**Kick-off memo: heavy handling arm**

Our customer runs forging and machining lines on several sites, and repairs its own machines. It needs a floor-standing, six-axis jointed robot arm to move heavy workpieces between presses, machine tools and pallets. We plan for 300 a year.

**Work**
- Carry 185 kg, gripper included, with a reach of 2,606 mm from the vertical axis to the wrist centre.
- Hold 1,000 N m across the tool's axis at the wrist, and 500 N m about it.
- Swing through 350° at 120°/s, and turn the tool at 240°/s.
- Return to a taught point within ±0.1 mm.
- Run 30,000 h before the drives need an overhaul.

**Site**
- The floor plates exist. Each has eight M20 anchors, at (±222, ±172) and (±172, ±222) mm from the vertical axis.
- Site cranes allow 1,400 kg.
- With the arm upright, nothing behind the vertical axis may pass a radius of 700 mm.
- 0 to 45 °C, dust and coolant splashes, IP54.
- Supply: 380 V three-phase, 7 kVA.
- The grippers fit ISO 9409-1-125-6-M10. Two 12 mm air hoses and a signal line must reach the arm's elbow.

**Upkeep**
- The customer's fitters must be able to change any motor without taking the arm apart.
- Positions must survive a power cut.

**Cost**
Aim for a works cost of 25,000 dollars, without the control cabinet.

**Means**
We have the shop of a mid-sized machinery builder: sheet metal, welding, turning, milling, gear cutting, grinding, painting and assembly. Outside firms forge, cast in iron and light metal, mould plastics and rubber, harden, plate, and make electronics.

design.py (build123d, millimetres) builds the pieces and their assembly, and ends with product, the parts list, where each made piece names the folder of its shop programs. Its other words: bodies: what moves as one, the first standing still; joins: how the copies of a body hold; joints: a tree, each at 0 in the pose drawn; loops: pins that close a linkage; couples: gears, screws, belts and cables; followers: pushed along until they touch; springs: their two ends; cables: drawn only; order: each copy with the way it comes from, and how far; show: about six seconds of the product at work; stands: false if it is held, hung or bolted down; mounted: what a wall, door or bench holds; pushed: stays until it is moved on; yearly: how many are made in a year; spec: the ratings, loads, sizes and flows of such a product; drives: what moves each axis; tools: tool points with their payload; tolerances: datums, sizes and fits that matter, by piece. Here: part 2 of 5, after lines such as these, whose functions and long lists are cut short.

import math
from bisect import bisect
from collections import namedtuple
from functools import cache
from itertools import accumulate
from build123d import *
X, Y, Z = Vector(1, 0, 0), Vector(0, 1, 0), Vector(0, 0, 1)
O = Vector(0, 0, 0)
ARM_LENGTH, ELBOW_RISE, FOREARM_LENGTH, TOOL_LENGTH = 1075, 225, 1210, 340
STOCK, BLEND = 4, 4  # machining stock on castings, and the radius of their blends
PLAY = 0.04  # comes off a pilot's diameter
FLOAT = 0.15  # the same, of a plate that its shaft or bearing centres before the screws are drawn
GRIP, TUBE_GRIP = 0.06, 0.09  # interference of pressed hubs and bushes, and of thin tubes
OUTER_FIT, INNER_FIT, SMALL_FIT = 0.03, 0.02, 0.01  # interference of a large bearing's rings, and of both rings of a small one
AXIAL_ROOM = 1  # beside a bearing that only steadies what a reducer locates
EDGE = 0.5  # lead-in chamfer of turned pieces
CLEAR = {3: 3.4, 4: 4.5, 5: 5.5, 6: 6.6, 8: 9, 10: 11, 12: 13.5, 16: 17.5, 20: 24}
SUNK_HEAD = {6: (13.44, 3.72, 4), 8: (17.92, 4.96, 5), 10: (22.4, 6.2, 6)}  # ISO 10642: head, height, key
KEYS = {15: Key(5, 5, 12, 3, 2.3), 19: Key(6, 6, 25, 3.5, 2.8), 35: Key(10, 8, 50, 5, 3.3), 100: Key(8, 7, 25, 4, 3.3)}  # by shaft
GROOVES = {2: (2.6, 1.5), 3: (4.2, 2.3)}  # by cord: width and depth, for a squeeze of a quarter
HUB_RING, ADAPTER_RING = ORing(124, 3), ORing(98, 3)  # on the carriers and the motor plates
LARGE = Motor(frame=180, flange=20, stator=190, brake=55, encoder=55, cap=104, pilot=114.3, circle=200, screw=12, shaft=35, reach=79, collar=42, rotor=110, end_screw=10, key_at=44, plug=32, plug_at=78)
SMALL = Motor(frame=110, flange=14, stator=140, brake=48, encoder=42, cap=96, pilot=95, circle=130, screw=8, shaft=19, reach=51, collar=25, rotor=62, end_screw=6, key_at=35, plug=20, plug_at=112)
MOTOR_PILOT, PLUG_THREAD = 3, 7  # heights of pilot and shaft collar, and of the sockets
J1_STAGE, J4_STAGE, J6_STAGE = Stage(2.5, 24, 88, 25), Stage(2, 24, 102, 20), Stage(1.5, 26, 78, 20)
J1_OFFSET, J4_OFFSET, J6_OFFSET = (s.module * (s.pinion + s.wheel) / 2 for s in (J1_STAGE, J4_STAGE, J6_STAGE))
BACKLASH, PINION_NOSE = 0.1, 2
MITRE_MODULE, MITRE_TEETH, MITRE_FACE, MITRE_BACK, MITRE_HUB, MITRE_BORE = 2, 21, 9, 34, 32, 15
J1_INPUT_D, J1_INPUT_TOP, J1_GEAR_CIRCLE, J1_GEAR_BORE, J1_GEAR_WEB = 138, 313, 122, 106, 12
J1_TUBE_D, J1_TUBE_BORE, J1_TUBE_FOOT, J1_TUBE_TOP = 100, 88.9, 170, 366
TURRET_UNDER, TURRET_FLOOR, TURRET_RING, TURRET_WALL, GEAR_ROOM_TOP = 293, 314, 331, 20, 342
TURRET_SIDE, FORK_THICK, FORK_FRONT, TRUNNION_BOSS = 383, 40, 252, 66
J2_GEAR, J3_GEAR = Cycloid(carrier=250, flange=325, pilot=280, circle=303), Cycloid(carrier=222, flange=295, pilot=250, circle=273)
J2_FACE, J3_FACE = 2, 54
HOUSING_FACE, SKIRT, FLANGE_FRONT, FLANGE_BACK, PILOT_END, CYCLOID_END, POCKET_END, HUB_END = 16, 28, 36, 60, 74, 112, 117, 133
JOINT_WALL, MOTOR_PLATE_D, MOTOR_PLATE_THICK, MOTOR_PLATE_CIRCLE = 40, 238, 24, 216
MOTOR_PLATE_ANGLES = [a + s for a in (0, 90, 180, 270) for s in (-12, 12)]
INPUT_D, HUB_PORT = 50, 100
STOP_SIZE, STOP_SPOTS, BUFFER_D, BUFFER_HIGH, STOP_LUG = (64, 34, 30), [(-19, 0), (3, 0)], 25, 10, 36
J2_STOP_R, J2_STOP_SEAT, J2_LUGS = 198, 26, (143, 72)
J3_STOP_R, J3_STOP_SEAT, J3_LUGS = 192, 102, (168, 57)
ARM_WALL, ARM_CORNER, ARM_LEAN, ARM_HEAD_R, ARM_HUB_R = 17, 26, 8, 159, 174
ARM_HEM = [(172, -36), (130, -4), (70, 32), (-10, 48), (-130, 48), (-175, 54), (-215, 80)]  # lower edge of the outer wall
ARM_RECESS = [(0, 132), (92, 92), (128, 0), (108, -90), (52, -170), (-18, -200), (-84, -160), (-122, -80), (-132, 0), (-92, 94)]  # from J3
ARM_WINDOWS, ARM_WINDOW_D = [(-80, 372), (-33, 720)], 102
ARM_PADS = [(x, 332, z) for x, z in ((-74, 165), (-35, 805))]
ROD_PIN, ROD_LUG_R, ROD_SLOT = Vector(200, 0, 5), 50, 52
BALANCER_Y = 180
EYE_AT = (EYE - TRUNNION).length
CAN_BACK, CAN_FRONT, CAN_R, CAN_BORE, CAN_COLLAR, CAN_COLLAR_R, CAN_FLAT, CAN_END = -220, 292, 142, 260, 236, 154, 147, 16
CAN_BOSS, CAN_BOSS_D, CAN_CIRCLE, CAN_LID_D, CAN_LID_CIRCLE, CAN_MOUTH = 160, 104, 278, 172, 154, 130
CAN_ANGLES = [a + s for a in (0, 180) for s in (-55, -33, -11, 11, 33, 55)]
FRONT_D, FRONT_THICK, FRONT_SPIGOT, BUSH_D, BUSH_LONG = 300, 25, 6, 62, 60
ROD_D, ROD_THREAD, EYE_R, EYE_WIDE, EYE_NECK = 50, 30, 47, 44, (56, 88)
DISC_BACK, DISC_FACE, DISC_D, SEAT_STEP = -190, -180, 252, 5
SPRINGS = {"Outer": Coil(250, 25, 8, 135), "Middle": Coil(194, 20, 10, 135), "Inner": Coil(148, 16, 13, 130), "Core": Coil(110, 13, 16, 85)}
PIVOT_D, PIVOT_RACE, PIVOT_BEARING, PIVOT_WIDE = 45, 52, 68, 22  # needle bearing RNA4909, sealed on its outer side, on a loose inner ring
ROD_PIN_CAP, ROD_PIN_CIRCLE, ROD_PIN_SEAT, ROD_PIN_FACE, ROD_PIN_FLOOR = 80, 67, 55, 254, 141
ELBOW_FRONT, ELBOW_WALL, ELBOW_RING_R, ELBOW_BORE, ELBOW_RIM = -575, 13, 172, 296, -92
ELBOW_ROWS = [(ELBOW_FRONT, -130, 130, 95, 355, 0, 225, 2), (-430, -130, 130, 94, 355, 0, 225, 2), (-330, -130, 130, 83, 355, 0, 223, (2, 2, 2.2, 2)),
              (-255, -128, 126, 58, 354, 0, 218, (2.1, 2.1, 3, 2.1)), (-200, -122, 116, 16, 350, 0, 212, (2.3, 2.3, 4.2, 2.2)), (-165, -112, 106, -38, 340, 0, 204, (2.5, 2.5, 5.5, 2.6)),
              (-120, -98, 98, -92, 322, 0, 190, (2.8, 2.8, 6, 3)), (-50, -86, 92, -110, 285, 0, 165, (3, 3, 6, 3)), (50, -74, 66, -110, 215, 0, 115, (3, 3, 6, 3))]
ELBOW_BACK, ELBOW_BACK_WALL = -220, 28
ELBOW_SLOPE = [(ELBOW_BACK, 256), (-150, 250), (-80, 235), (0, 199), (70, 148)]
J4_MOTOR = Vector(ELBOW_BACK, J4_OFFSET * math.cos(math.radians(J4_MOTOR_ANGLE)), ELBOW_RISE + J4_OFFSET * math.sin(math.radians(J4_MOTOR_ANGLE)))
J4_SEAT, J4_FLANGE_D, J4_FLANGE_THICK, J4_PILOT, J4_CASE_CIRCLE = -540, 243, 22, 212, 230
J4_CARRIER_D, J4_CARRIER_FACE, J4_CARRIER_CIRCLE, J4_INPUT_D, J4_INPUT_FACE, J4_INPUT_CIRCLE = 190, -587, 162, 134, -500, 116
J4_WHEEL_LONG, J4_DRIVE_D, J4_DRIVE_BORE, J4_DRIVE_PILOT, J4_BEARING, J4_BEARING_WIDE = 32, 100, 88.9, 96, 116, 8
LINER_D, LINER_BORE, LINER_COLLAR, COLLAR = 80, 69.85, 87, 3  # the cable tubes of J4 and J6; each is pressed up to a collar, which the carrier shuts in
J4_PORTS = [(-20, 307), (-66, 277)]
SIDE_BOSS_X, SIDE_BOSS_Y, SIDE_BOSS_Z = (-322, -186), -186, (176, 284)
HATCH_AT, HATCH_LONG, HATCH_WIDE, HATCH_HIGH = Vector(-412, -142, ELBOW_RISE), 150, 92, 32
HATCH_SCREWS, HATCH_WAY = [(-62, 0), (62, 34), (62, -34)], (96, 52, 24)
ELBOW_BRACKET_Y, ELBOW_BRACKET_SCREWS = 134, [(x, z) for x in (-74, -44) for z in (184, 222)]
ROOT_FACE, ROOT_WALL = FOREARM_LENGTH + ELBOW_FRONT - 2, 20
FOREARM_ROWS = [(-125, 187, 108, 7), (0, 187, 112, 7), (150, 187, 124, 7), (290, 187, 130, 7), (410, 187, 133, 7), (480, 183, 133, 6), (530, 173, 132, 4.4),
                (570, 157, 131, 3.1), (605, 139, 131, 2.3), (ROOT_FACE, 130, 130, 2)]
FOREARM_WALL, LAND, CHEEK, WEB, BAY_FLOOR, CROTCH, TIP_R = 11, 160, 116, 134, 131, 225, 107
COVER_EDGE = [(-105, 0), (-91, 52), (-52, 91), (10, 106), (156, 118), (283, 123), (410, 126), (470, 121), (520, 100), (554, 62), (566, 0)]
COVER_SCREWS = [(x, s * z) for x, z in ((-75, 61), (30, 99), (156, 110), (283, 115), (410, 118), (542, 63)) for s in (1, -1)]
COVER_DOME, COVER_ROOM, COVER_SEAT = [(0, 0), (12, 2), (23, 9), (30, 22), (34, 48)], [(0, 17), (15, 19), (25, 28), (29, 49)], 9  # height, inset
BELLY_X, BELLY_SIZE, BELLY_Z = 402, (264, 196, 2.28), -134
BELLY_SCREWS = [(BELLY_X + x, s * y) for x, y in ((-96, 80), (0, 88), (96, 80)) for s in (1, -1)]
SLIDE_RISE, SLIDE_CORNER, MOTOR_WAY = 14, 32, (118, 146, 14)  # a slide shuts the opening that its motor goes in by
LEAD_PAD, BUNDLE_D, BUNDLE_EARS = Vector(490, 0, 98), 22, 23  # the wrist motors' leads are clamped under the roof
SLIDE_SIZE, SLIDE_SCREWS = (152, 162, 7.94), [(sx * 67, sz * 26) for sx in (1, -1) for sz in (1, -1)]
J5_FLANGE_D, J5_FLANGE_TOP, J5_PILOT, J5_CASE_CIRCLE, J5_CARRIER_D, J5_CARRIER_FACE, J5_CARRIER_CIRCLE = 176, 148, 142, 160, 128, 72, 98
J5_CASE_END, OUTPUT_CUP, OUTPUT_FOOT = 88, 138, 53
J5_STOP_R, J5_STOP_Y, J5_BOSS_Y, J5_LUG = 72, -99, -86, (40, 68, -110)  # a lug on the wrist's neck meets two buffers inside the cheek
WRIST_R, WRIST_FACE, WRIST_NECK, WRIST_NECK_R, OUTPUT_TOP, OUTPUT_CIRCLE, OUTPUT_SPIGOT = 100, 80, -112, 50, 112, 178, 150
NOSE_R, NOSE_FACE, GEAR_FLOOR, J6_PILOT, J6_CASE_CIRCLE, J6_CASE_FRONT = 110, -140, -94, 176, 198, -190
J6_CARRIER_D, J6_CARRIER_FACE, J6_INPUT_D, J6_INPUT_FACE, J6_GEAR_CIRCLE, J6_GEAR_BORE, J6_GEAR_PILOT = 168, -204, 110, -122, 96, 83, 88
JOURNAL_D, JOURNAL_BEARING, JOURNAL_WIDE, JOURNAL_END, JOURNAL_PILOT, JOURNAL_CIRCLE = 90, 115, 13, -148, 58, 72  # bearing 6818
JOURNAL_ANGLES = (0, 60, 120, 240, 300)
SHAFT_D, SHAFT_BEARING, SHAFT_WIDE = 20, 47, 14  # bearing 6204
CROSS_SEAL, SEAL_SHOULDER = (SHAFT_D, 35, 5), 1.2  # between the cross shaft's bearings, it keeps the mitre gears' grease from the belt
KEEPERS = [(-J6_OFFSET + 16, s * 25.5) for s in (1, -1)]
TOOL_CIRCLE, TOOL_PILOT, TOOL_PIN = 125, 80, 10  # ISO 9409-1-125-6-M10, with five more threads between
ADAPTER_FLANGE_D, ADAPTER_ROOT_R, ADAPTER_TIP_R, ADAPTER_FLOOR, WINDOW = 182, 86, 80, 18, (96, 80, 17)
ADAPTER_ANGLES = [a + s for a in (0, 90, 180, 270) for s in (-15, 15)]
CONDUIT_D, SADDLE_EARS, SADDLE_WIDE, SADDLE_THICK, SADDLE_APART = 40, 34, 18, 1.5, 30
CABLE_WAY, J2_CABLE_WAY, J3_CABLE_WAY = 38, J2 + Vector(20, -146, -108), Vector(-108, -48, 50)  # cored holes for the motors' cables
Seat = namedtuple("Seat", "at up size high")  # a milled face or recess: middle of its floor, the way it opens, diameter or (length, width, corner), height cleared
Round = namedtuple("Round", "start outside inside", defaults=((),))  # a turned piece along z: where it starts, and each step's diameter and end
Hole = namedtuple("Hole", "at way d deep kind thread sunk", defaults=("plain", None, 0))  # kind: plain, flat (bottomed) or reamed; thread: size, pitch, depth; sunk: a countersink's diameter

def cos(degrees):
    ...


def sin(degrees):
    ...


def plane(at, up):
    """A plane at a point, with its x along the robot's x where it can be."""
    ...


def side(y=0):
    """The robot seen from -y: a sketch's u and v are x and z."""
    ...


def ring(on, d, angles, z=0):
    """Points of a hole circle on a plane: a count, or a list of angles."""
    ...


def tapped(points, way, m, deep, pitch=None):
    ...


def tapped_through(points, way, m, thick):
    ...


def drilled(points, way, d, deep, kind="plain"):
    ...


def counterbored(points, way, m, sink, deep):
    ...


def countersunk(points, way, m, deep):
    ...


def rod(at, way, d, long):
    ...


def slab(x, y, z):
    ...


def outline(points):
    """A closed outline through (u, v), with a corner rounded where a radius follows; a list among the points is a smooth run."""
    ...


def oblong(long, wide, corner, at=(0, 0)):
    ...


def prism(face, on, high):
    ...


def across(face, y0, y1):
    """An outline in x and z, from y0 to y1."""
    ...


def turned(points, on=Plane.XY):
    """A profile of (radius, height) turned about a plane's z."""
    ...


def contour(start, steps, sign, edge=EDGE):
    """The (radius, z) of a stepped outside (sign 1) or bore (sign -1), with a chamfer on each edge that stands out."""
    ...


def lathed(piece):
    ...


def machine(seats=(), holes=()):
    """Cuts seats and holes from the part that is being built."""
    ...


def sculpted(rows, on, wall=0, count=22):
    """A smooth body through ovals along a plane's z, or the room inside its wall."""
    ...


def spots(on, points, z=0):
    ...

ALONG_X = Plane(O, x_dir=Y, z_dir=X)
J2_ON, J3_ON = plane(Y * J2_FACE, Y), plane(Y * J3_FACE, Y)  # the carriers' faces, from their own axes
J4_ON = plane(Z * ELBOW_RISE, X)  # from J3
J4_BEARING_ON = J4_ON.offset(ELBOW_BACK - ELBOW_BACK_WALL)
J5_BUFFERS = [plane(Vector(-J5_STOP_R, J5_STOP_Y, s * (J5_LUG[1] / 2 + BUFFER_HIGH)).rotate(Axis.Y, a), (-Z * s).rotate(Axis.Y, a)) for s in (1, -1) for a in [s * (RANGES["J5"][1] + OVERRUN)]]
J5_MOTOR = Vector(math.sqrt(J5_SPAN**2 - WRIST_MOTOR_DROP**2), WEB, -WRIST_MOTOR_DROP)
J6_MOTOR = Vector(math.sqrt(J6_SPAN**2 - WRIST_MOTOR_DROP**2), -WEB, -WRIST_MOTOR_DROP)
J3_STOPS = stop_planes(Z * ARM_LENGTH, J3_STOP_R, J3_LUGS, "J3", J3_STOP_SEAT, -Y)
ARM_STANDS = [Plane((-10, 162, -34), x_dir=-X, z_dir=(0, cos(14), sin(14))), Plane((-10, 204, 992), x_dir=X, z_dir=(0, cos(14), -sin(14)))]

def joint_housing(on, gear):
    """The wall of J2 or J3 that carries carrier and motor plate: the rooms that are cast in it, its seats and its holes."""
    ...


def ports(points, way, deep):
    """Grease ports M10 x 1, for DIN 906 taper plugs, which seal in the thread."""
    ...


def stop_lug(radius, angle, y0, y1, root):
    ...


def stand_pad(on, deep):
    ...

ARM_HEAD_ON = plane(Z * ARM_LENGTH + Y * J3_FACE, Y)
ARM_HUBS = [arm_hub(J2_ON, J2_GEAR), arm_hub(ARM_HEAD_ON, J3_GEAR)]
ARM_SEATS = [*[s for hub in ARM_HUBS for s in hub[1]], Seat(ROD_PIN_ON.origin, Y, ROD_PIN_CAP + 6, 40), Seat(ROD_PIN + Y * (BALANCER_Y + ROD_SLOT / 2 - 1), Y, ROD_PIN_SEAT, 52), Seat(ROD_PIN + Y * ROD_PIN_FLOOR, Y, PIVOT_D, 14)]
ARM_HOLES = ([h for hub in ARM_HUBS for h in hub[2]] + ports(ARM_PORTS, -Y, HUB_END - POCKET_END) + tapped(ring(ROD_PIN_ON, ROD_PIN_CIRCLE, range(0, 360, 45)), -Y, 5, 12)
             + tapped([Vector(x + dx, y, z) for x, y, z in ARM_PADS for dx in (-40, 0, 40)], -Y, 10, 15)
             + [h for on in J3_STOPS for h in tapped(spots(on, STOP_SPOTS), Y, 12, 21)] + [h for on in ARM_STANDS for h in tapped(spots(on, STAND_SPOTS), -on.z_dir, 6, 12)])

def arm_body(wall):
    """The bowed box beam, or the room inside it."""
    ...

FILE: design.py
@cache
def arm_casting():
    head, px, pz = ARM_LENGTH, ROD_PIN.X, ROD_PIN.Z
    lug = [(px + ROD_LUG_R * cos(a), pz + ROD_LUG_R * sin(a)) for a in range(55, -111, -15)]
    slot = (BALANCER_Y - ROD_SLOT / 2, BALANCER_Y + ROD_SLOT / 2)
    with BuildPart(mode=Mode.PRIVATE) as hollow:
        add(arm_body(ARM_WALL) & slab((-400, 400), (0, 400), (-100, head - 70)))
        add([rod(ROD_PIN + Y * 90, Y, 2 * ROD_LUG_R + 10, 200)], mode=Mode.SUBTRACT)
    with BuildPart() as arm:
        add(arm_body(0) - hollow.part)
        # the round head, the lug for the balancer rod, and the open foot
        crown = [(ARM_HEAD_R * cos(a), head + ARM_HEAD_R * sin(a)) for a in range(0, 181, 10)]
        add(across(outline([[(168, head - 70)] + crown + [(-165, head - 60)], (-250, head - 60), (-250, head + 250), (250, head + 250), (250, head - 70)]), 50, 400), mode=Mode.SUBTRACT)
        fillet(arm.edges(Select.NEW), BLEND)
        add(across(outline([(200, 120), lug, (150, -60), (100, -105), (-300, -105), (-300, -200), (450, -200), (450, 120)]), 50, 400), mode=Mode.SUBTRACT)
        add(across(outline([ARM_HEM, (-300, 80), (-300, -200), (178, -200)]), J2_FACE + HUB_END - 6, 400), mode=Mode.SUBTRACT)
        add(across(outline([(px - 62, -80), (px - 62, 40), (px - 92, 132, 12), (330, 132), (330, -80)]), *slot), mode=Mode.SUBTRACT)
        fillet(arm.edges(Select.NEW), BLEND)
        # the hubs on J2 and J3
        add(turned([(0, SKIRT), (ARM_HUB_R, SKIRT, 3), (ARM_HUB_R, 98, 10), (152, HUB_END, 12), (0, HUB_END)], J2_ON))
        add(turned([(0, SKIRT), (ARM_HEAD_R - 1, SKIRT, 2), (ARM_HEAD_R - 1, 56), (146, 100), (142, HUB_END), (0, HUB_END)], ARM_HEAD_ON))
        recess = Face(Wire([Edge.make_spline([Vector(u, head + v) for u, v in ARM_RECESS], periodic=True)]))
        add(across(recess, J3_FACE + HUB_END, 400), mode=Mode.SUBTRACT)
        fillet(arm.edges(Select.NEW), BLEND)
        add([stop_lug(J2_STOP_R, a, J2_FACE + SKIRT + 2, 108, ARM_HUB_R - 8) for a in J2_LUGS])
        add([prism(oblong(STOP_SIZE[0] + 6, STOP_SIZE[1] + 6, 8), on, -30) for on in J3_STOPS])
        add([stand_pad(on, deep) for on, deep in zip(ARM_STANDS, (42, 32))])
        fillet(arm.edges(Select.NEW), BLEND)
        for x, y, z in ARM_PADS:
            add(across(outline([(x - 56, z - 13, 11), (x, z - 24, 90), (x + 56, z - 13, 11), (x + 56, z + 13, 11), (x, z + 24, 90), (x - 56, z + 13, 11)]), y - 38, y))
        add([rod(Vector(x, 80, z), Y, ARM_WINDOW_D, 70) for x, z in ARM_WINDOWS], mode=Mode.SUBTRACT)
        fillet(arm.edges(Select.NEW), BLEND)
        add([hub[0] for hub in ARM_HUBS], mode=Mode.SUBTRACT)
        add(turned([(0, ROD_PIN_FLOOR - STOCK), (PIVOT_D / 2 - STOCK, ROD_PIN_FLOOR - STOCK), (PIVOT_D / 2 - STOCK, ROD_PIN_FACE + STOCK), (ROD_PIN_CAP / 2 - 1, ROD_PIN_FACE + STOCK), (ROD_PIN_CAP / 2 - 1, 300), (0, 300)], plane(ROD_PIN, Y)), mode=Mode.SUBTRACT)
    return arm.part


@cache
def make_lower_arm():
    with BuildPart() as arm:
        add(arm_casting())
        machine(ARM_SEATS, ARM_HOLES)
    return arm.part


# ---------------------------------------------------------------- elbow housing, from J3
ELBOW_ROOMS, ELBOW_J3_SEATS, ELBOW_J3_HOLES, ELBOW_PASSAGES = joint_housing(J3_ON, J3_GEAR)
J4_MOTOR_ON, HATCH_ON, SIDE_BOSS_ON = plane(J4_MOTOR, X), side(HATCH_AT.Y), side(SIDE_BOSS_Y)
ELBOW_FILLERS = [Vector(ELBOW_BACK + STOCK, y, z) for y, z in J4_PORTS]
SIDE_SADDLES, SIDE_SADDLE_Z = (-298, -210), 219
SHELF_SCREWS, MANIFOLD_SCREWS = [(x, 273) for x in (-298, -270, -242)], [(-170, 268), (-142, 268)]
ELBOW_PADS = [Vector(x, 144, ELBOW_RISE) for x in (-266, -347)] + [Vector(x, 0, ELBOW_RISE + 146) for x in (-322, -402)]
ELBOW_LOW_PAD, ELBOW_EYE_BOSS = Vector(-210, -131, 115), Vector(-307, 120, 128)
ELBOW_TAIL_PADS = [Vector(178 * cos(a), 0, 178 * sin(a)) for a in (-14, 10)]
ELBOW_SEATS = [*ELBOW_J3_SEATS, Seat(J4_ON.from_local_coords((0, 0, J4_SEAT)), -X, J4_FLANGE_D + 1, STOCK + 1), Seat(J4_ON.from_local_coords((0, 0, J4_SEAT + 36)), -X, J4_PILOT, 37),
               Seat(J4_BEARING_ON.origin + X * J4_BEARING_WIDE, -X, J4_BEARING - OUTER_FIT, J4_BEARING_WIDE + 1), Seat(J4_BEARING_ON.origin + X * (J4_BEARING_WIDE + 11), -X, LINER_D + 20, 12),
               Seat(J4_MOTOR, X, (SMALL.frame + 8, SMALL.frame + 8, 12), STOCK + 1), Seat(J4_MOTOR - X * 4, X, SMALL.pilot, 5), Seat(HATCH_AT, -Y, (HATCH_LONG + 12, HATCH_WIDE + 12, 12), STOCK + 1)]
ELBOW_HOLES = (ELBOW_J3_HOLES + ELBOW_PASSAGES + ports(ELBOW_FILLERS, -X, ELBOW_BACK_WALL + STOCK) + tapped(ring(J4_ON, J4_CASE_CIRCLE, 24, J4_SEAT), X, 8, 20) + tapped(ring(J4_MOTOR_ON, SMALL.circle, 4), -X, 8, 13)
               + tapped(spots(HATCH_ON, [(HATCH_AT.X + u, HATCH_AT.Z + v) for u, v in HATCH_SCREWS]), Y, 5, 11)
               + tapped(spots(SIDE_BOSS_ON, [(x, SIDE_SADDLE_Z + s * SADDLE_EARS) for x in SIDE_SADDLES for s in (1, -1)] + SHELF_SCREWS), Y, 6, 12)
               + tapped([Vector(SIDE_BOSS_X[1], y, z) for y, z in MANIFOLD_SCREWS], -X, 6, 14) + tapped([Vector(x, ELBOW_BRACKET_Y, z) for x, z in ELBOW_BRACKET_SCREWS], -Y, 6, 12)
               + [h for p in ELBOW_PADS[:2] for h in tapped([p + Z * 29, p - Z * 29], -Y, 8, 13)] + [h for p in ELBOW_PADS[2:] for h in tapped([p + Y * 29, p - Y * 29], -Z, 8, 13)]
               + tapped([ELBOW_LOW_PAD + X * 18, ELBOW_LOW_PAD - X * 18], Y, 8, 12) + tapped([ELBOW_EYE_BOSS], -Y, 10, 13)
               + [h for p in ELBOW_TAIL_PADS for h in tapped([p + Y * 28, p - Y * 28], -p.normalized(), 8, 12)])


@cache
def elbow_casting():
    r, face, back = ELBOW_RING_R, J3_FACE + HOUSING_FACE, ELBOW_BACK + STOCK
    room = sculpted(ELBOW_ROWS, ALONG_X, ELBOW_WALL)
    with BuildPart(mode=Mode.PRIVATE) as neck:  # the open pocket behind the gear room
        add(room & slab((back, 20), (-200, face - ELBOW_WALL), (-200, 400)))
        add(rod(-Y * 200, Y, 2 * r - 6, 400), mode=Mode.SUBTRACT)
    with BuildPart() as elbow:
        add(sculpted(ELBOW_ROWS, ALONG_X))
        add(across(outline([(back, 400), [(back, ELBOW_SLOPE[0][1])] + ELBOW_SLOPE[1:], (70, 400)]), -200, 200), mode=Mode.SUBTRACT)
        fillet(elbow.edges(Select.NEW), BLEND)
        # room for the lower arm's head
        add(rod(Y * face, Y, 2 * ARM_HEAD_R + 14, 100), mode=Mode.SUBTRACT)
        fillet(elbow.edges(Select.NEW), BLEND)
        add(turned([(0, ELBOW_RIM), (ELBOW_BORE / 2 + 11, ELBOW_RIM, 5), (r, ELBOW_RIM + 34, 60), (r, face - 0.5, 6), (0, face - 0.5)], plane(O, Y)))
        # the seat and the blister of the J4 motor, bosses and pads
        add(prism(oblong(SMALL.frame + 2, SMALL.frame + 2, 12), J4_MOTOR_ON.offset(STOCK), -44))
        add(turned([(0, -118), (40, -118, 34), (40, -30), (0, -30)], J4_MOTOR_ON))
        fillet(elbow.edges(Select.NEW), BLEND)
        add(across(oblong(SIDE_BOSS_X[1] - SIDE_BOSS_X[0], SIDE_BOSS_Z[1] - SIDE_BOSS_Z[0], 6, (sum(SIDE_BOSS_X) / 2, sum(SIDE_BOSS_Z) / 2)), SIDE_BOSS_Y, -96))
        fillet(elbow.edges(Select.NEW), BLEND)
        add(across(hatch_outline(-2).moved(Pos(HATCH_AT.X, HATCH_AT.Z)), HATCH_AT.Y - STOCK, -100))
        fillet(elbow.edges(Select.NEW), BLEND)
        add(across(oblong(54, 62, 8, (-59, 203)), 72, ELBOW_BRACKET_Y))
        add([across(oblong(30, 88, 14, (p.X, p.Z)), 100, p.Y) for p in ELBOW_PADS[:2]])
        add([prism(oblong(36, 88, 17), Plane(p), -36) for p in ELBOW_PADS[2:]])
        fillet(elbow.edges(Select.NEW), BLEND)
        add([across(oblong(62, 26, 12, (ELBOW_LOW_PAD.X, ELBOW_LOW_PAD.Z)), ELBOW_LOW_PAD.Y, -100), rod(ELBOW_EYE_BOSS, -Y, 28, 36)])
        fillet(elbow.edges(Select.NEW), BLEND)
        add([prism(oblong(82, 26, 12), Plane(p, x_dir=Y, z_dir=p), -16) for p in ELBOW_TAIL_PADS])
        fillet(elbow.edges(Select.NEW), BLEND)
        add([stop_lug(J3_STOP_R, a, 10, J3_STOP_SEAT - 4, ARM_HEAD_R + 7) for a in J3_LUGS])
        # the gear room of J4, the neck's pocket, and the recess of the J3 motor
        add(room & slab((J4_SEAT + 36, ELBOW_BACK - ELBOW_BACK_WALL), (-200, 200), (100, 400)), mode=Mode.SUBTRACT)
        add(turned([(0, ELBOW_FRONT - 1), (J4_FLANGE_D / 2 + 1, ELBOW_FRONT - 1), (J4_FLANGE_D / 2 + 1, J4_SEAT - STOCK), (J4_PILOT / 2 - STOCK, J4_SEAT - STOCK), (J4_PILOT / 2 - STOCK, J4_SEAT + 40), (J4_BEARING / 2 - STOCK, J4_SEAT + 40), (J4_BEARING / 2 - STOCK, ELBOW_BACK - ELBOW_BACK_WALL + 4), (LINER_D / 2 + 3, ELBOW_BACK - ELBOW_BACK_WALL + 4), (LINER_D / 2 + 3, back + 1), (0, back + 1)], J4_ON), mode=Mode.SUBTRACT)
        add(turned([(0, -100), (30, -100, 24), (30, STOCK + 1), (0, STOCK + 1)], J4_MOTOR_ON), mode=Mode.SUBTRACT)
        add(neck.part, mode=Mode.SUBTRACT)
        add(prism(oblong(SIDE_BOSS_X[1] - SIDE_BOSS_X[0] - 44, 80, 10, (sum(SIDE_BOSS_X) / 2 - 4, -166 + 40)), Plane.XY.offset(SIDE_BOSS_Z[0] + 22), 70) & slab((-400, ELBOW_BACK - ELBOW_BACK_WALL), (-200, 0), (0, 400)), mode=Mode.SUBTRACT)
        add(across(oblong(*HATCH_WAY, (HATCH_AT.X, HATCH_AT.Z)), HATCH_AT.Y - STOCK - 1, -90), mode=Mode.SUBTRACT)
        add(turned([(0, -200), (ELBOW_BORE / 2, -200), (ELBOW_BORE / 2, -20, 30), (MOTOR_PLATE_D / 2 + 12, J3_FACE - JOINT_WALL - STOCK, 8), (0, J3_FACE - JOINT_WALL - STOCK)], plane(O, Y)), mode=Mode.SUBTRACT)
        fillet(elbow.edges(Select.NEW), BLEND)
        add([*ELBOW_ROOMS, rod(J3_CABLE_WAY, Z, CABLE_WAY, 130)], mode=Mode.SUBTRACT)
    return elbow.part


@cache
def make_elbow_housing():
    with BuildPart() as elbow:
        add(elbow_casting())
        machine(ELBOW_SEATS, ELBOW_HOLES)
    return elbow.part


def hatch_outline(inside):
    a, b = HATCH_LONG / 2 - inside, HATCH_WIDE / 2 - inside
    return outline([(a, b, max(12 - inside, 3)), (-a, b, b - 2), (-a, -b, b - 2), (a, -b, max(12 - inside, 3))])


HATCH_SEATS = [Seat(O, -Z, (HATCH_LONG + 24, HATCH_WIDE + 24, 12), 3)]
HATCH_HOLES = counterbored(spots(Plane.XY, HATCH_SCREWS, HATCH_HIGH), -Z, 5, HATCH_HIGH - 12, HATCH_HIGH + 2)


def hatch_body():
    return Solid.make_loft([Plane.XY.offset(z) * hatch_outline(inside).outer_wire() for z, inside in ((-2, 0), (12, 1.5), (24, 6), (HATCH_HIGH, 18))])


def hatch_room():
    return Solid.make_loft([Plane.XY.offset(z) * oblong(100 - 2 * inside, 70 - 2 * inside, 26 - inside).outer_wire() for z, inside in ((-2, 0), (HATCH_HIGH - 8, 7))])


@cache
def make_elbow_hatch():
    with BuildPart() as hatch:
        add(hatch_body())
        add(hatch_room(), mode=Mode.SUBTRACT)
        machine(HATCH_SEATS, HATCH_HOLES)
    return hatch.part


# ---------------------------------------------------------------- forearm and its covers, from J5
ROOT_ON = plane(X * (FOREARM_LENGTH + J4_CARRIER_FACE), X)
SLIDES = [Plane(J5_MOTOR, x_dir=-X, z_dir=Y), plane(J6_MOTOR, -Y)]
LEAD_PAD_SCREWS = [LEAD_PAD + Y * s * BUNDLE_EARS for s in (1, -1)]
FOREARM_SEATS = [*[Seat(Vector(230, s * LAND, 0), Y * s, (760, 300, 20), STOCK + 1) for s in (1, -1)], *[Seat(on.origin + Z * SLIDE_RISE, on.z_dir, (SLIDE_SIZE[0] + 6, SLIDE_SIZE[1] + 2, SLIDE_CORNER + 1), LAND - WEB + 1) for on in SLIDES],
                 Seat(Y * WEB, Y, J5_FLANGE_D + 3, LAND - WEB + 1), Seat(Y * (CHEEK - 1), Y, J5_PILOT, WEB - CHEEK + 2), Seat(-Y * (WEB - JOURNAL_WIDE - AXIAL_ROOM), -Y, JOURNAL_BEARING - OUTER_FIT, JOURNAL_WIDE + AXIAL_ROOM + STOCK),
                 Seat(ROOT_ON.origin, X, J4_CARRIER_D, ROOT_FACE - ROOT_ON.origin.X + 1), Seat(ROOT_ON.origin - X * (ROOT_WALL + 3), X, LINER_D, ROOT_WALL + 4)]
FOREARM_HOLES = ([h for s in (1, -1) for h in tapped(spots(side(s * LAND), COVER_SCREWS), -Y * s, 5, 14)] + tapped_through(ring(plane(Y * WEB, Y), J5_CASE_CIRCLE, 16), -Y, 8, WEB - CHEEK)
                 + [h for on in SLIDES for h in tapped(spots(on, SLIDE_SCREWS), -on.z_dir, 6, 14)] + drilled(ring(ROOT_ON, J4_CARRIER_CIRCLE, 12), -X, CLEAR[12], ROOT_WALL + 2)
                 + tapped([Vector(x, y, BELLY_Z) for x, y in BELLY_SCREWS], Z, 5, 11) + tapped(LEAD_PAD_SCREWS, Z, 6, 13) + [h for on in J5_BUFFERS for h in tapped([on.origin], -on.z_dir, 6, 11)])


def cover_edge(inside):
    """Points along the side covers' edge, moved inward."""
    line = Edge.make_spline([Vector(*p) for p in COVER_EDGE + [(x, -z) for x, z in COVER_EDGE[-2:0:-1]]], periodic=True)
    return [line @ (k / 48) + (line % (k / 48)).cross(Z) * inside for k in range(48)]


def cover_outline(inside):
    return Wire([Edge.make_spline(cover_edge(inside), periodic=True, parameters=list(range(49)))])


@cache
def forearm_casting():
    rows = [(x, -w, w, -h, h, 0, 0, n) for x, w, h, n in FOREARM_ROWS]
    crotch = lambda out: outline([(-200, CHEEK + out), Edge.make_ellipse(CROTCH - 85 + out, CHEEK + out, Plane((85, 0, 0)), -90, 90).reversed(), (-200, -CHEEK - out)])
    with BuildPart(mode=Mode.PRIVATE) as hollow:
        add(sculpted(rows, ALONG_X, FOREARM_WALL + 3) & slab((150, ROOT_ON.origin.X - ROOT_WALL), (-CHEEK - 2, CHEEK + 2), (-200, 200)))
        add(prism(crotch(FOREARM_WALL), Plane.XY.offset(-200), 400), mode=Mode.SUBTRACT)
    with BuildPart() as fork:
        add(sculpted(rows, ALONG_X) & slab((-200, 700), (-LAND - STOCK, LAND + STOCK), (-200, 200)))
        add(across(outline([(-200, 150), (60, 150), [(40, 122), (10, 113), *[(TIP_R * cos(a), TIP_R * sin(a)) for a in range(105, 256, 15)], (10, -113), (40, -122)], (60, -150), (-200, -150)]), -200, 200), mode=Mode.SUBTRACT)
        add(prism(oblong(BELLY_SIZE[0] + 2, BELLY_SIZE[1] + 2, 51, (BELLY_X, 0)), Plane.XY.offset(BELLY_Z), 20))
        add(prism(crotch(0), Plane.XY.offset(-200), 400), mode=Mode.SUBTRACT)
        add(hollow.part, mode=Mode.SUBTRACT)
        add(prism(oblong(BELLY_SIZE[0] - 36, BELLY_SIZE[1] - 44, 50, (BELLY_X, 0)), Plane.XY.offset(BELLY_Z - 1), 40), mode=Mode.SUBTRACT)
        add(prism(oblong(112, 150, 54, (0, 16)), ALONG_X.offset(150), 100), mode=Mode.SUBTRACT)
        # the pad for the leads' saddle, and the boss for J5's buffers
        add(prism(oblong(26, 2 * BUNDLE_EARS + 22, 8), Plane(LEAD_PAD), 26))
        inner, outer = (J5_BUFFERS[0].origin + J5_BUFFERS[0].x_dir * u for u in (-14, 14))
        add(across(outline([(inner.X, inner.Z), (outer.X, outer.Z, 1), (112, 28, 10), (112, -28, 10), (outer.X, -outer.Z, 1), (inner.X, -inner.Z)]), -CHEEK - 4, J5_BOSS_Y))
        # the belt bays, with their seats and the motors' openings
        add([across(Face(cover_outline(15)), *ys) for ys in ((BAY_FLOOR, 200), (-200, -BAY_FLOOR))], mode=Mode.SUBTRACT)
        add([rod(Y * (WEB - 5), Y, J5_FLANGE_D, 8), rod(-Y * (WEB - 5), -Y, JOURNAL_BEARING + 24, 5)])
        for on in SLIDES:
            add(prism(oblong(SLIDE_SIZE[0] + 4, SLIDE_SIZE[1], SLIDE_CORNER, (0, SLIDE_RISE)), on.offset(3), -23))
            add(across(oblong(*MOTOR_WAY, (on.origin.X, on.origin.Z + SLIDE_RISE)), *sorted((on.origin.Y * 0.7, on.origin.Y * 1.1))), mode=Mode.SUBTRACT)
        add([rod(Y * 100, Y, J5_PILOT - 2 * STOCK, 50), rod(-Y * 100, -Y, JOURNAL_BEARING - 9, 50)], mode=Mode.SUBTRACT)
        add(turned([(0, -40), (LINER_D / 2 - STOCK, -40), (LINER_D / 2 - STOCK, STOCK), (J4_CARRIER_D / 2 - STOCK, STOCK), (J4_CARRIER_D / 2 - STOCK, 20), (0, 20)], ROOT_ON), mode=Mode.SUBTRACT)
    return fork.part


@cache
def make_forearm():
    with BuildPart() as fork:
        add(forearm_casting())
        machine(FOREARM_SEATS, FOREARM_HOLES)
    return fork.part


COVER_SEATS = [Seat(X * 230, -Z, (760, 300, 20), 4)]
COVER_HOLES, COVER_NOTCH = drilled(spots(Plane.XY, COVER_SCREWS), Z, CLEAR[5], COVER_SEAT + 1), 12.7


def cover_notches():
    """The floor of the notch at each screw; its x points out through the cover's edge."""
    edge = cover_outline(0)
    return [Plane(p + Z * COVER_SEAT, x_dir=edge.closest_points(p)[0] - p, z_dir=Z) for p in spots(Plane.XY, COVER_SCREWS)]


def cover_body(rows):
    return Solid.make_loft([Plane.XY.offset(z if z else -3) * cover_outline(inside) for z, inside in rows])


@cache
def make_side_cover():
    with BuildPart() as cover:
        add(cover_body(COVER_DOME))
        add(cover_body(COVER_ROOM), mode=Mode.SUBTRACT)
        with BuildSketch(*cover_notches()):
            SlotCenterPoint((10, 0), (0, 0), COVER_NOTCH)
        extrude(amount=30, mode=Mode.SUBTRACT)
        machine(COVER_SEATS, COVER_HOLES)
    return cover.part

# ---------------------------------------------------------------- wrist body, from J5
NOSE_ON, PINION_AT = plane(X * NOSE_FACE, X), Vector(0, -J6_OFFSET, 0)
WRIST_SEATS = [Seat(Y * WRIST_FACE, Y, 2 * WRIST_R + 3, 34), Seat(Y * (WRIST_FACE - 6), Y, OUTPUT_SPIGOT, 7), Seat(Y * WRIST_NECK, -Y, 2 * WRIST_NECK_R + 6, STOCK + 1), Seat(-Y * 53, -Y, JOURNAL_PILOT, 60),
               Seat(NOSE_ON.origin, -X, 2 * NOSE_R + 6, STOCK + 1), Seat(X * (NOSE_FACE + 7), -X, J6_PILOT, 8), Seat(X * GEAR_FLOOR, -X, 148, 40), Seat(X * (GEAR_FLOOR + 10), -X, LINER_D + 20, 11),
               Seat(PINION_AT + X * (GEAR_FLOOR + 1.2), -X, 53, 50), Seat(PINION_AT - X * 12, -X, SHAFT_BEARING - SMALL_FIT, 84)]
WRIST_PORTS = [h for s in (1, -1) for h in ports([Vector(-124, 0, s * NOSE_R)], -Z * s, 38) + ports([Vector(0, -88, s * 52.5)], -Z * s, 26)]  # to the spur gears and the mitre gears
WRIST_HOLES = (tapped(ring(plane(Y * WRIST_FACE, Y), OUTPUT_CIRCLE, 12), -Y, 8, 17) + tapped(ring(NOSE_ON, J6_CASE_CIRCLE, 8), X, 8, 18)
               + tapped(ring(plane(Y * WRIST_NECK, -Y), JOURNAL_CIRCLE, JOURNAL_ANGLES), Y, 6, 16) + tapped([Vector(GEAR_FLOOR, y, z) for y, z in KEEPERS], X, 5, 12))


@cache
def wrist_casting():
    with BuildPart() as wrist:
        add(turned([(0, WRIST_FACE + STOCK), (WRIST_R, WRIST_FACE + STOCK), (WRIST_R, -42, 24), (WRIST_NECK_R + 4, -72, 14), (WRIST_NECK_R, WRIST_NECK - STOCK), (0, WRIST_NECK - STOCK)], plane(O, Y)))
        add(turned([(0, NOSE_FACE - STOCK), (NOSE_R, NOSE_FACE - STOCK), (NOSE_R, -104, 12), (86, -80, 10), (70, -50), (0, -50)], ALONG_X))
        add(rod(PINION_AT + X * -112, X, 63, 100))
        add(across(oblong(*J5_LUG[:2], 4, (-J5_STOP_R, 0)), J5_LUG[2], -56))
        # the cable room, open to the back, and the rooms of the gears
        add(across(outline([(-70, 52, 10), (-30, 82, 30), (30, 82), (60, 130), (150, 130), (150, -130), (60, -130), (30, -82), (-30, -82, 30), (-70, -52, 10)]), -41, 54), mode=Mode.SUBTRACT)
        add(rod(Y * 40, Y, OUTPUT_SPIGOT - 2 * STOCK, 60), mode=Mode.SUBTRACT)
        add(turned([(0, -160), (70, -160), (70, GEAR_FLOOR - STOCK), (LINER_D / 2 + 2, GEAR_FLOOR - STOCK), (LINER_D / 2 + 2, -60), (0, -60)], ALONG_X), mode=Mode.SUBTRACT)
        add([rod(-Y * 56, -Y, JOURNAL_PILOT - 2 * STOCK, 80), rod(PINION_AT - X * 160, X, SHAFT_BEARING - 2 * STOCK, 150)], mode=Mode.SUBTRACT)
    return wrist.part


@cache
def make_wrist_body():
    with BuildPart() as wrist:
        add(wrist_casting())
        machine(WRIST_SEATS, WRIST_HOLES + WRIST_PORTS)
    return wrist.part


# ---------------------------------------------------------------- balancer housing: z along the rod, from the trunnions
CAN_SEATS = [Seat(Z * CAN_BACK, -Z, 2 * CAN_COLLAR_R, STOCK + 2), Seat(Z * CAN_FRONT, Z, 2 * CAN_COLLAR_R + 8, STOCK + 2), Seat(Z * (CAN_FRONT - FRONT_SPIGOT - 2), Z, CAN_BORE + 4, FRONT_SPIGOT + 3),
             *[s for w in (Y, -Y) for s in (Seat(w * CAN_BOSS, w, CAN_BOSS_D + 6, STOCK + 1), Seat(w * (CAN_BOSS - PIVOT_WIDE), w, PIVOT_BEARING - OUTER_FIT, PIVOT_WIDE + 1), Seat(w * (CAN_BOSS - PIVOT_WIDE - 2), w, 58, 3))]]
CAN_HOLES = tapped(ring(Plane.XY, CAN_CIRCLE, CAN_ANGLES, CAN_FRONT), -Z, 8, 18) + tapped(ring(Plane.XY, CAN_LID_CIRCLE, (0, 90, 180, 270), CAN_BACK), Z, 5, 10)


def can_draft(past):
    """What lies between the two ends, past their finished faces, with draft from the parting."""
    return across(outline([(x, z + s * (past - abs(x) / 54)) for z, s in ((CAN_FRONT, 1), (CAN_BACK, -1)) for x in (160 * s, 0, -160 * s)]), -200, 200)


def can_skin():
    with BuildPart(mode=Mode.PRIVATE) as skin:
        add(turned([(0, CAN_BACK - 8), (CAN_R - 21, CAN_BACK - 8), (CAN_R - 13, CAN_BACK), (CAN_R - 1, CAN_BACK + 4, 12), (CAN_R + 2, CAN_COLLAR - 26, 30), (CAN_COLLAR_R, CAN_COLLAR, 30), (CAN_COLLAR_R, CAN_FRONT + 8), (0, CAN_FRONT + 8)]))
        add(can_draft(STOCK + 0.9), mode=Mode.INTERSECT)
        add(prism(outline([(-170, 0), (-170, CAN_FLAT - 6), (0, CAN_FLAT), (170, CAN_FLAT - 6), (170, -CAN_FLAT + 6), (0, -CAN_FLAT), (-170, -CAN_FLAT + 6)]), Plane.XY.offset(-300), 700), mode=Mode.INTERSECT)
        add([turned([(0, 110), (CAN_BOSS_D / 2 + 22, 110), (CAN_BOSS_D / 2, CAN_BOSS - 8, 14), (CAN_BOSS_D / 2, CAN_BOSS + STOCK - 2), (0, CAN_BOSS + STOCK)], plane(O, w)) for w in (Y, -Y)])
    return skin.part


def can_room(past):
    """The spring room; past: how far it runs out of both mouths."""
    return turned([(0, CAN_BACK - past), (CAN_MOUTH / 2, CAN_BACK - past), (CAN_MOUTH / 2, CAN_BACK + CAN_END), (CAN_BORE / 2 - 1, CAN_BACK + CAN_END, 8), (CAN_BORE / 2 - 1, CAN_FRONT + past), (0, CAN_FRONT + past)])


@cache
def make_balancer_housing():
    with BuildPart() as can:
        add(can_skin())
        add(can_room(10), mode=Mode.SUBTRACT)
        machine(CAN_SEATS, CAN_HOLES)
    return can.part


# ================================================================ gears, shafts and plates of the joints, unless they lie outside
def gear_outline(module, teeth):
    """Involute teeth of 20 degrees, the first on +x."""
    pitch = module * teeth / 2
    base, root, tip = pitch * cos(20), pitch - 1.25 * module, pitch + module
    involute = lambda r: math.degrees(math.sqrt(max(r * r / base**2 - 1, 0)) - math.acos(min(base / r, 1)))
    half = lambda r: math.degrees((math.pi * module - BACKLASH) / (4 * pitch)) + involute(pitch) - involute(r)
    radii = [max(base, root) + (tip - max(base, root)) * k / 4 for k in range(5)]
    points = []
    for k in range(teeth):
        at = lambda r, s: (r * cos(360 * k / teeth + s * half(r)), r * sin(360 * k / teeth + s * half(r)))
        foot = [[at(root, s)] if root < base else [] for s in (-1, 1)]
        points += [*foot[0], [at(r, -1) for r in radii], [at(r, 1) for r in radii[::-1]], *foot[1]]
    return outline(points)


def tip_d(module, teeth):
    return module * (teeth + 2)


def tooth_gaps(module, teeth, z0, z1):
    """What the hob takes from a blank."""
    return rod(Z * (z0 - 1), Z, tip_d(module, teeth) + 4, z1 - z0 + 2) - prism(gear_outline(module, teeth), Plane.XY.offset(z0 - 2), z1 - z0 + 4)


def hub_keyway(bore, z0, z1):
    key = KEYS[bore]
    return slab((0, bore / 2 + key.hub), (-key.wide / 2, key.wide / 2), (z0 - 1, z1 + 1))


def key_plane(shaft, at):
    """The floor of a shaft's keyway, which lies on +x."""
    return Plane((shaft / 2 - KEYS[shaft].sunk, 0, at), x_dir=Z, z_dir=X)


def shaft_keyway(shaft, at):
    key = KEYS[shaft]
    return prism(SlotOverall(key.long, key.wide, mode=Mode.PRIVATE).face(), key_plane(shaft, at), key.sunk + 1)


def o_groove(seal, z, way):
    wide, deep = GROOVES[seal.cord]
    return turned([((sum(seal) + u * wide) / 2, z + way * h) for u, h in ((-1, -1), (1, -1), (1, deep), (-1, deep))])


def turned_piece(piece, holes=(), cuts=()):
    with BuildPart() as part:
        add(lathed(piece))
        for cut in cuts:
            add(cut, mode=Mode.SUBTRACT)
        machine(holes=holes)
    return part.part


def pinion_blank(motor, stage, sleeve):
    """A pinion on a motor's shaft, from the motor's face; it stands 1 past the shaft, so that the end washer clamps it, and its nose bears on the shaft's collar alone."""
    end = motor.reach + 1
    return Round(MOTOR_PILOT, [(motor.collar - 1, MOTOR_PILOT + PINION_NOSE), (sleeve, end - stage.width - 2), (tip_d(stage.module, stage.pinion), end)], [(motor.shaft, end)])


def pinion(blank, stage):
    (_, start), (_, end) = blank.outside[-2:]
    return turned_piece(blank, cuts=[tooth_gaps(stage.module, stage.pinion, start, end), hub_keyway(blank.inside[0][0], blank.start, end)])


def end_washer(motor, d, thick):
    head, high, _ = SUNK_HEAD[motor.end_screw]
    bore = CLEAR[motor.end_screw] / 2
    return [(d / 2 - EDGE, 0), (d / 2, EDGE), (d / 2, thick - EDGE), (d / 2 - EDGE, thick)], [(bore, 0), (bore, thick - (head / 2 - bore)), (head / 2, thick)]


# ---------------------------------------------------------------- J1
J1_PINION = pinion_blank(LARGE, J1_STAGE, 50)
J1_WHEEL = Round(-2, [(tip_d(J1_STAGE.module, J1_STAGE.wheel), J1_STAGE.width - 2)], [(J1_INPUT_D, 0), (J1_GEAR_BORE, J1_GEAR_WEB), (190, J1_STAGE.width - 2)])
J1_WHEEL_HOLES = drilled(ring(Plane.XY, J1_GEAR_CIRCLE, 6, J1_GEAR_WEB), -Z, CLEAR[8], J1_GEAR_WEB + 2)
J1_TUBE = Round(J1_TUBE_FOOT, [(J1_TUBE_D - PLAY, GEAR_ROOM_TOP - 2), (J1_TUBE_D + TUBE_GRIP, J1_TUBE_TOP), (J1_TUBE_D + 6, J1_TUBE_TOP + COLLAR)], [(J1_TUBE_BORE, J1_TUBE_TOP + COLLAR)])
LARGE_WASHER, SMALL_WASHER = end_washer(LARGE, 47, 8), end_washer(SMALL, 28, 5)


@cache
def make_j1_pinion():
    return pinion(J1_PINION, J1_STAGE)


@cache
def make_j1_centre_gear():
    return turned_piece(J1_WHEEL, J1_WHEEL_HOLES, [tooth_gaps(J1_STAGE.module, J1_STAGE.wheel, J1_WHEEL.start, J1_WHEEL.outside[0][1])])


@cache
def make_j1_cable_tube():
    return turned_piece(J1_TUBE)


@cache
def make_large_end_washer():
    with BuildPart() as washer:
        add(turned(LARGE_WASHER[0] + LARGE_WASHER[1][::-1]))
    return washer.part


@cache
def make_small_end_washer():
    with BuildPart() as washer:
        add(turned(SMALL_WASHER[0] + SMALL_WASHER[1][::-1]))
    return washer.part


# ---------------------------------------------------------------- J2 and J3: the motor plate, from the motor's face
MOTOR_PLATE = Round(0, [(MOTOR_PLATE_D - FLOAT, MOTOR_PLATE_THICK)], [(LARGE.pilot, MOTOR_PILOT + 1), (INPUT_D + 22, 14), (INPUT_D + 6, MOTOR_PLATE_THICK)])
MOTOR_PLATE_HOLES = counterbored(ring(Plane.XY, MOTOR_PLATE_CIRCLE, MOTOR_PLATE_ANGLES), Z, 8, 9, MOTOR_PLATE_THICK + 2) + tapped_through(ring(Plane.XY, LARGE.circle, 4), Z, 12, MOTOR_PLATE_THICK)


@cache
def make_motor_plate():
    return turned_piece(MOTOR_PLATE, MOTOR_PLATE_HOLES, [o_groove(HUB_RING, MOTOR_PLATE_THICK, -1)])


# ---------------------------------------------------------------- J4: along the forearm, from above J3
J4_HUB_END = ELBOW_BACK - ELBOW_BACK_WALL
J4_HUB_START, J4_TEETH_START, J4_TUBE_FLANGE = J4_HUB_END - J4_WHEEL_LONG, ELBOW_BACK - SMALL.reach, J4_INPUT_FACE + 10
J4_KEY_AT, J4_WHEEL_END = J4_HUB_END - J4_WHEEL_LONG / 2, J4_HUB_END - AXIAL_ROOM
J4_PINION = pinion_blank(SMALL, J4_STAGE, 32)
J4_WHEEL = Round(J4_HUB_START, [(124, J4_TEETH_START), (tip_d(J4_STAGE.module, J4_STAGE.wheel), J4_TEETH_START + J4_STAGE.width), (J4_DRIVE_D + 5, J4_WHEEL_END)], [(J4_DRIVE_D, J4_WHEEL_END)])
J4_TUBE = Round(J4_INPUT_FACE - 4, [(J4_DRIVE_PILOT - PLAY, J4_INPUT_FACE), (J4_INPUT_D, J4_TUBE_FLANGE), (J4_DRIVE_D + 4, J4_HUB_START), (J4_DRIVE_D + GRIP, J4_WHEEL_END), (J4_DRIVE_D + INNER_FIT, J4_HUB_END + J4_BEARING_WIDE - 1)],
                [(J4_DRIVE_BORE, J4_HUB_END + J4_BEARING_WIDE - 1)])
J4_TUBE_HOLES = drilled(ring(Plane.XY, J4_INPUT_CIRCLE, 8, J4_INPUT_FACE), Z, CLEAR[6], 12)
J4_LINER = Round(J4_CARRIER_FACE - ROOT_WALL, [(LINER_D + TUBE_GRIP, J4_CARRIER_FACE), (LINER_COLLAR, J4_CARRIER_FACE + COLLAR), (LINER_D - PLAY, ELBOW_BACK + 6)], [(LINER_BORE, ELBOW_BACK + 6)])


@cache
def make_j4_pinion():
    return pinion(J4_PINION, J4_STAGE)


@cache
def make_j4_wheel():
    return turned_piece(J4_WHEEL, cuts=[tooth_gaps(J4_STAGE.module, J4_STAGE.wheel, J4_TEETH_START, J4_TEETH_START + J4_STAGE.width), hub_keyway(J4_DRIVE_D, J4_HUB_START, J4_WHEEL_END)])


@cache
def make_j4_drive_tube():
    return turned_piece(J4_TUBE, J4_TUBE_HOLES, [shaft_keyway(J4_DRIVE_D, J4_KEY_AT)])


@cache
def make_j4_liner():
    return turned_piece(J4_LINER)


# ---------------------------------------------------------------- J5: along its axis, from the middle of the fork
OUTPUT_SEAT = WRIST_FACE + 15
OUTPUT_PLATE = Round(OUTPUT_FOOT, [(OUTPUT_CUP, WRIST_FACE - 5), (OUTPUT_SPIGOT - FLOAT, WRIST_FACE), (2 * WRIST_R, OUTPUT_TOP)], [(60, J5_CARRIER_FACE), (J5_CARRIER_D, J5_CASE_END - 2), (J5_PILOT + 4, OUTPUT_TOP)])
OUTPUT_HOLES = (counterbored(ring(Plane.XY, OUTPUT_CIRCLE, 12, OUTPUT_TOP), -Z, 8, OUTPUT_TOP - OUTPUT_SEAT, OUTPUT_TOP - WRIST_FACE + 2)
                + tapped_through(ring(Plane.XY, J5_CARRIER_CIRCLE, 12, J5_CARRIER_FACE), -Z, 10, J5_CARRIER_FACE - OUTPUT_PLATE.start))
SLIDE_HOLES = tapped_through(ring(Plane.XY, SMALL.circle, 4), Z, 8, SLIDE_SIZE[2])


@cache
def make_j5_output_plate():
    return turned_piece(OUTPUT_PLATE, OUTPUT_HOLES)


def slide_blank():
    """A wrist motor's plate; its slots tension the belt. To change a belt, the slide is let go and both pulleys are drawn off with it."""
    with BuildSketch(mode=Mode.PRIVATE) as blank:
        with Locations((0, SLIDE_RISE)):
            RectangleRounded(*SLIDE_SIZE[:2], SLIDE_CORNER)
        Circle(SMALL.pilot / 2 + 0.2, mode=Mode.SUBTRACT)
        with Locations(*[(u - math.copysign(1, u), v) for u, v in SLIDE_SCREWS]):
            SlotOverall(13, CLEAR[6], mode=Mode.SUBTRACT)
    return blank.face()


def plate(face, thick, holes=()):
    with BuildPart() as part:
        extrude(face, thick, dir=Z)
        machine(holes=holes)
    return part.part


@cache
def make_motor_slide():
    return plate(slide_blank(), SLIDE_SIZE[2], SLIDE_HOLES)


# ---------------------------------------------------------------- J6: the two shafts run from the point where their axes cross
NECK_AT, CHEEK_AT, SLEEVE_END, SLEEVE_SEAT = -WRIST_NECK - J6_OFFSET, WEB - J6_OFFSET, -JOURNAL_END - J6_OFFSET, 58
MITRE_TOE, MITRE_KEY_AT, CROSS_COLLAR, PULLEY_KEY_AT, PULLEY_TOP = 15, 24, MITRE_BACK + 1.5, 21, 37
LOCATED_END = -GEAR_FLOOR + 1  # outer face of the bearing with the snap ring
SEAL_FLOOR = SLEEVE_END - SHAFT_WIDE - SEAL_SHOULDER
SLEEVE = Round(NECK_AT - 6, [(JOURNAL_PILOT - PLAY, NECK_AT), (JOURNAL_D + INNER_FIT, CHEEK_AT), (JOURNAL_D + 8, SLEEVE_END)],
               [(SHAFT_BEARING - SMALL_FIT, CROSS_COLLAR + SHAFT_WIDE), (CROSS_SEAL[1], SEAL_FLOOR), (CROSS_SEAL[1] - 4, SLEEVE_END - SHAFT_WIDE), (SHAFT_BEARING - SMALL_FIT, SLEEVE_END)])
SLEEVE_HOLES = counterbored(ring(Plane.XY, JOURNAL_CIRCLE, JOURNAL_ANGLES, SLEEVE_END), -Z, 6, SLEEVE_END - SLEEVE_SEAT, SLEEVE_END - NECK_AT + 2)
CROSS_SHAFT = Round(MITRE_TOE, [(MITRE_BORE - 0.02, MITRE_BACK), (SHAFT_D + 5, CROSS_COLLAR), (SHAFT_D + SMALL_FIT, SLEEVE_END - 0.5), (SMALL.shaft - 0.02, SLEEVE_END + PULLEY_TOP)])
CROSS_KEYS = [(MITRE_BORE, MITRE_KEY_AT), (SMALL.shaft, SLEEVE_END + PULLEY_KEY_AT)]
PINION_SHAFT = Round(MITRE_TOE, [(MITRE_BORE - 0.02, MITRE_BACK + 0.5), (SHAFT_D + SMALL_FIT, LOCATED_END), (SHAFT_D + 6, -J6_INPUT_FACE - J6_STAGE.width - 2), (tip_d(J6_STAGE.module, J6_STAGE.pinion), -J6_INPUT_FACE)])
SPACER = Round(MITRE_BACK + SHAFT_WIDE, [(SHAFT_D + 5, LOCATED_END - SHAFT_WIDE)], [(SHAFT_D + 0.5, LOCATED_END - SHAFT_WIDE)])
J6_WHEEL = Round(-3, [(J6_GEAR_PILOT - PLAY, 0), (tip_d(J6_STAGE.module, J6_STAGE.wheel), J6_STAGE.width)], [(J6_GEAR_BORE, J6_STAGE.width)])
J6_WHEEL_HOLES = counterbored(ring(Plane.XY, J6_GEAR_CIRCLE, 8, J6_STAGE.width), -Z, 4, 7, J6_STAGE.width + 1)
# the adapter and its liner run from the face of J6's carrier toward the tool
ADAPTER_LONG = TOOL_LENGTH + J6_CARRIER_FACE
J6_LINER = Round(J6_CARRIER_FACE - GEAR_FLOOR - 16, [(LINER_D - PLAY, -COLLAR), (LINER_COLLAR, 0), (LINER_D + TUBE_GRIP, ADAPTER_FLOOR - 1)], [(LINER_BORE, ADAPTER_FLOOR - 1)])
ADAPTER_OUTSIDE = [(ADAPTER_FLANGE_D / 2 - 1, -4), (ADAPTER_FLANGE_D / 2, -3), (ADAPTER_FLANGE_D / 2, 7), (ADAPTER_ROOT_R, 10), (ADAPTER_TIP_R, ADAPTER_LONG - 14), (ADAPTER_TIP_R, ADAPTER_LONG - 2), (ADAPTER_TIP_R - 2, ADAPTER_LONG)]
ADAPTER_INSIDE = contour(-4, [(J6_CARRIER_D, 0), (TOOL_PILOT, ADAPTER_LONG)], -1)
ADAPTER_WINDOWS = [Plane(Z * (ADAPTER_FLOOR + WINDOW[0] / 2), x_dir=Z, z_dir=way) for way in (X, Y, -X, -Y)]
TOOL_PIN_ANGLE = 45
ADAPTER_HOLES = (drilled(ring(Plane.XY, TOOL_CIRCLE, ADAPTER_ANGLES), Z, CLEAR[8], ADAPTER_FLOOR + 2) + drilled(ring(Plane.XY, TOOL_CIRCLE, [TOOL_PIN_ANGLE], ADAPTER_LONG), -Z, TOOL_PIN, 14, "reamed")
                 + [h for a in range(15, 360, 30) if a != TOOL_PIN_ANGLE for h in tapped(ring(Plane.XY, TOOL_CIRCLE, [a], ADAPTER_LONG), -Z, 10, 20 if a % 90 == TOOL_PIN_ANGLE else ADAPTER_LONG - ADAPTER_FLOOR - WINDOW[0] + 4)])


@cache
def make_journal_sleeve():
    return turned_piece(SLEEVE, SLEEVE_HOLES)


@cache
def make_j6_cross_shaft():
    return turned_piece(CROSS_SHAFT, cuts=[shaft_keyway(*key) for key in CROSS_KEYS])


@cache
def make_j6_pinion_shaft():
    return turned_piece(PINION_SHAFT, cuts=[tooth_gaps(J6_STAGE.module, J6_STAGE.pinion, PINION_SHAFT.outside[-2][1], -J6_INPUT_FACE), shaft_keyway(*CROSS_KEYS[0])])


@cache
def make_bearing_spacer():
    return turned_piece(SPACER)


@cache
def make_j6_gear():
    return turned_piece(J6_WHEEL, J6_WHEEL_HOLES, [tooth_gaps(J6_STAGE.module, J6_STAGE.wheel, 0, J6_STAGE.width)])


@cache
def make_j6_liner():
    return turned_piece(J6_LINER)


@cache
def make_tool_adapter():
    with BuildPart() as adapter:
        add(turned(ADAPTER_OUTSIDE + ADAPTER_INSIDE[::-1]))
        for on in ADAPTER_WINDOWS[:2]:
            extrude(on * oblong(*WINDOW), ADAPTER_FLANGE_D, both=True, mode=Mode.SUBTRACT)
        machine(holes=ADAPTER_HOLES)
    return adapter.part


# ================================================================ balancer: z along the rod, from the trunnions
SPRING_SEAT, FRONT_FACE, ROD_SHOULDER, ROD_PITCH = CAN_FRONT - FRONT_SPIGOT, CAN_FRONT + FRONT_THICK, round(EYE_AT) - EYE_NECK[1], 2
# each spring stands on a step of the disc and of the front plate, and the next step centres it
SPRING_PILOTS, SPRING_ENDS = [s.outside - 2 * s.wire - 2 for s in SPRINGS.values()], {which: (DISC_FACE + k * SEAT_STEP, SPRING_SEAT - k * SEAT_STEP) for k, which in enumerate(SPRINGS)}
DISC_TOP, FRONT_FOOT = DISC_FACE + len(SPRINGS) * SEAT_STEP, SPRING_SEAT - len(SPRINGS) * SEAT_STEP
FRONT_PLATE = Round(FRONT_FOOT, [*[(d, top) for d, (_, top) in zip(SPRING_PILOTS, SPRING_ENDS.values())][::-1], (CAN_BORE + 4 - FLOAT, CAN_FRONT), (FRONT_D, FRONT_FACE)], [(BUSH_D, FRONT_FACE)])
FRONT_HOLES = countersunk(ring(Plane.XY, CAN_CIRCLE, CAN_ANGLES, FRONT_FACE), -Z, 8, FRONT_THICK + 2)
BUSH = Round(FRONT_FACE - BUSH_LONG, [(BUSH_D + 7, FRONT_FOOT), (BUSH_D + GRIP, FRONT_FACE)], [(ROD_D, FRONT_FACE)])
ROD_THREADS = [(DISC_BACK - 26, DISC_BACK + 4), (ROD_SHOULDER + 33, ROD_SHOULDER + 5)]  # each from the end inward
ROD = Round(ROD_THREADS[0][0], [(ROD_THREAD, DISC_TOP), (ROD_D - 0.08, ROD_SHOULDER), (ROD_THREAD, ROD_THREADS[1][0])])
DISC = Round(DISC_BACK, [(DISC_D, DISC_FACE), *[(d, foot + SEAT_STEP) for d, (foot, _) in zip(SPRING_PILOTS, SPRING_ENDS.values())]], [(ROD_THREAD + 0.5, DISC_TOP)])
ROD_HOLES = drilled([Vector(ROD_D / 2, 0, DISC_TOP + 30)], -X, 12, ROD_D + 2)  # for the bar that draws the rod tight in its eye, with thread lock
EYE_FOOT, EYE_RELIEF = -Z * (EYE_AT - ROD_SHOULDER), 8  # the relief clears the run-out of the rod's thread
EYE_HOLES = [Hole(EYE_FOOT, Z, ROD_THREAD + 1, EYE_RELIEF, "flat"), Hole(EYE_FOOT + Z * EYE_RELIEF, Z, ROD_THREAD - ROD_PITCH, 33, "flat", (ROD_THREAD, ROD_PITCH, 29))]
LID_HOLES = [(p.X, p.Y) for p in ring(Plane.XY, CAN_LID_CIRCLE, (0, 90, 180, 270))]
# the pins run inward from the face under their caps
FORK_GAP = TURRET_SIDE - BALANCER_Y - CAN_BOSS
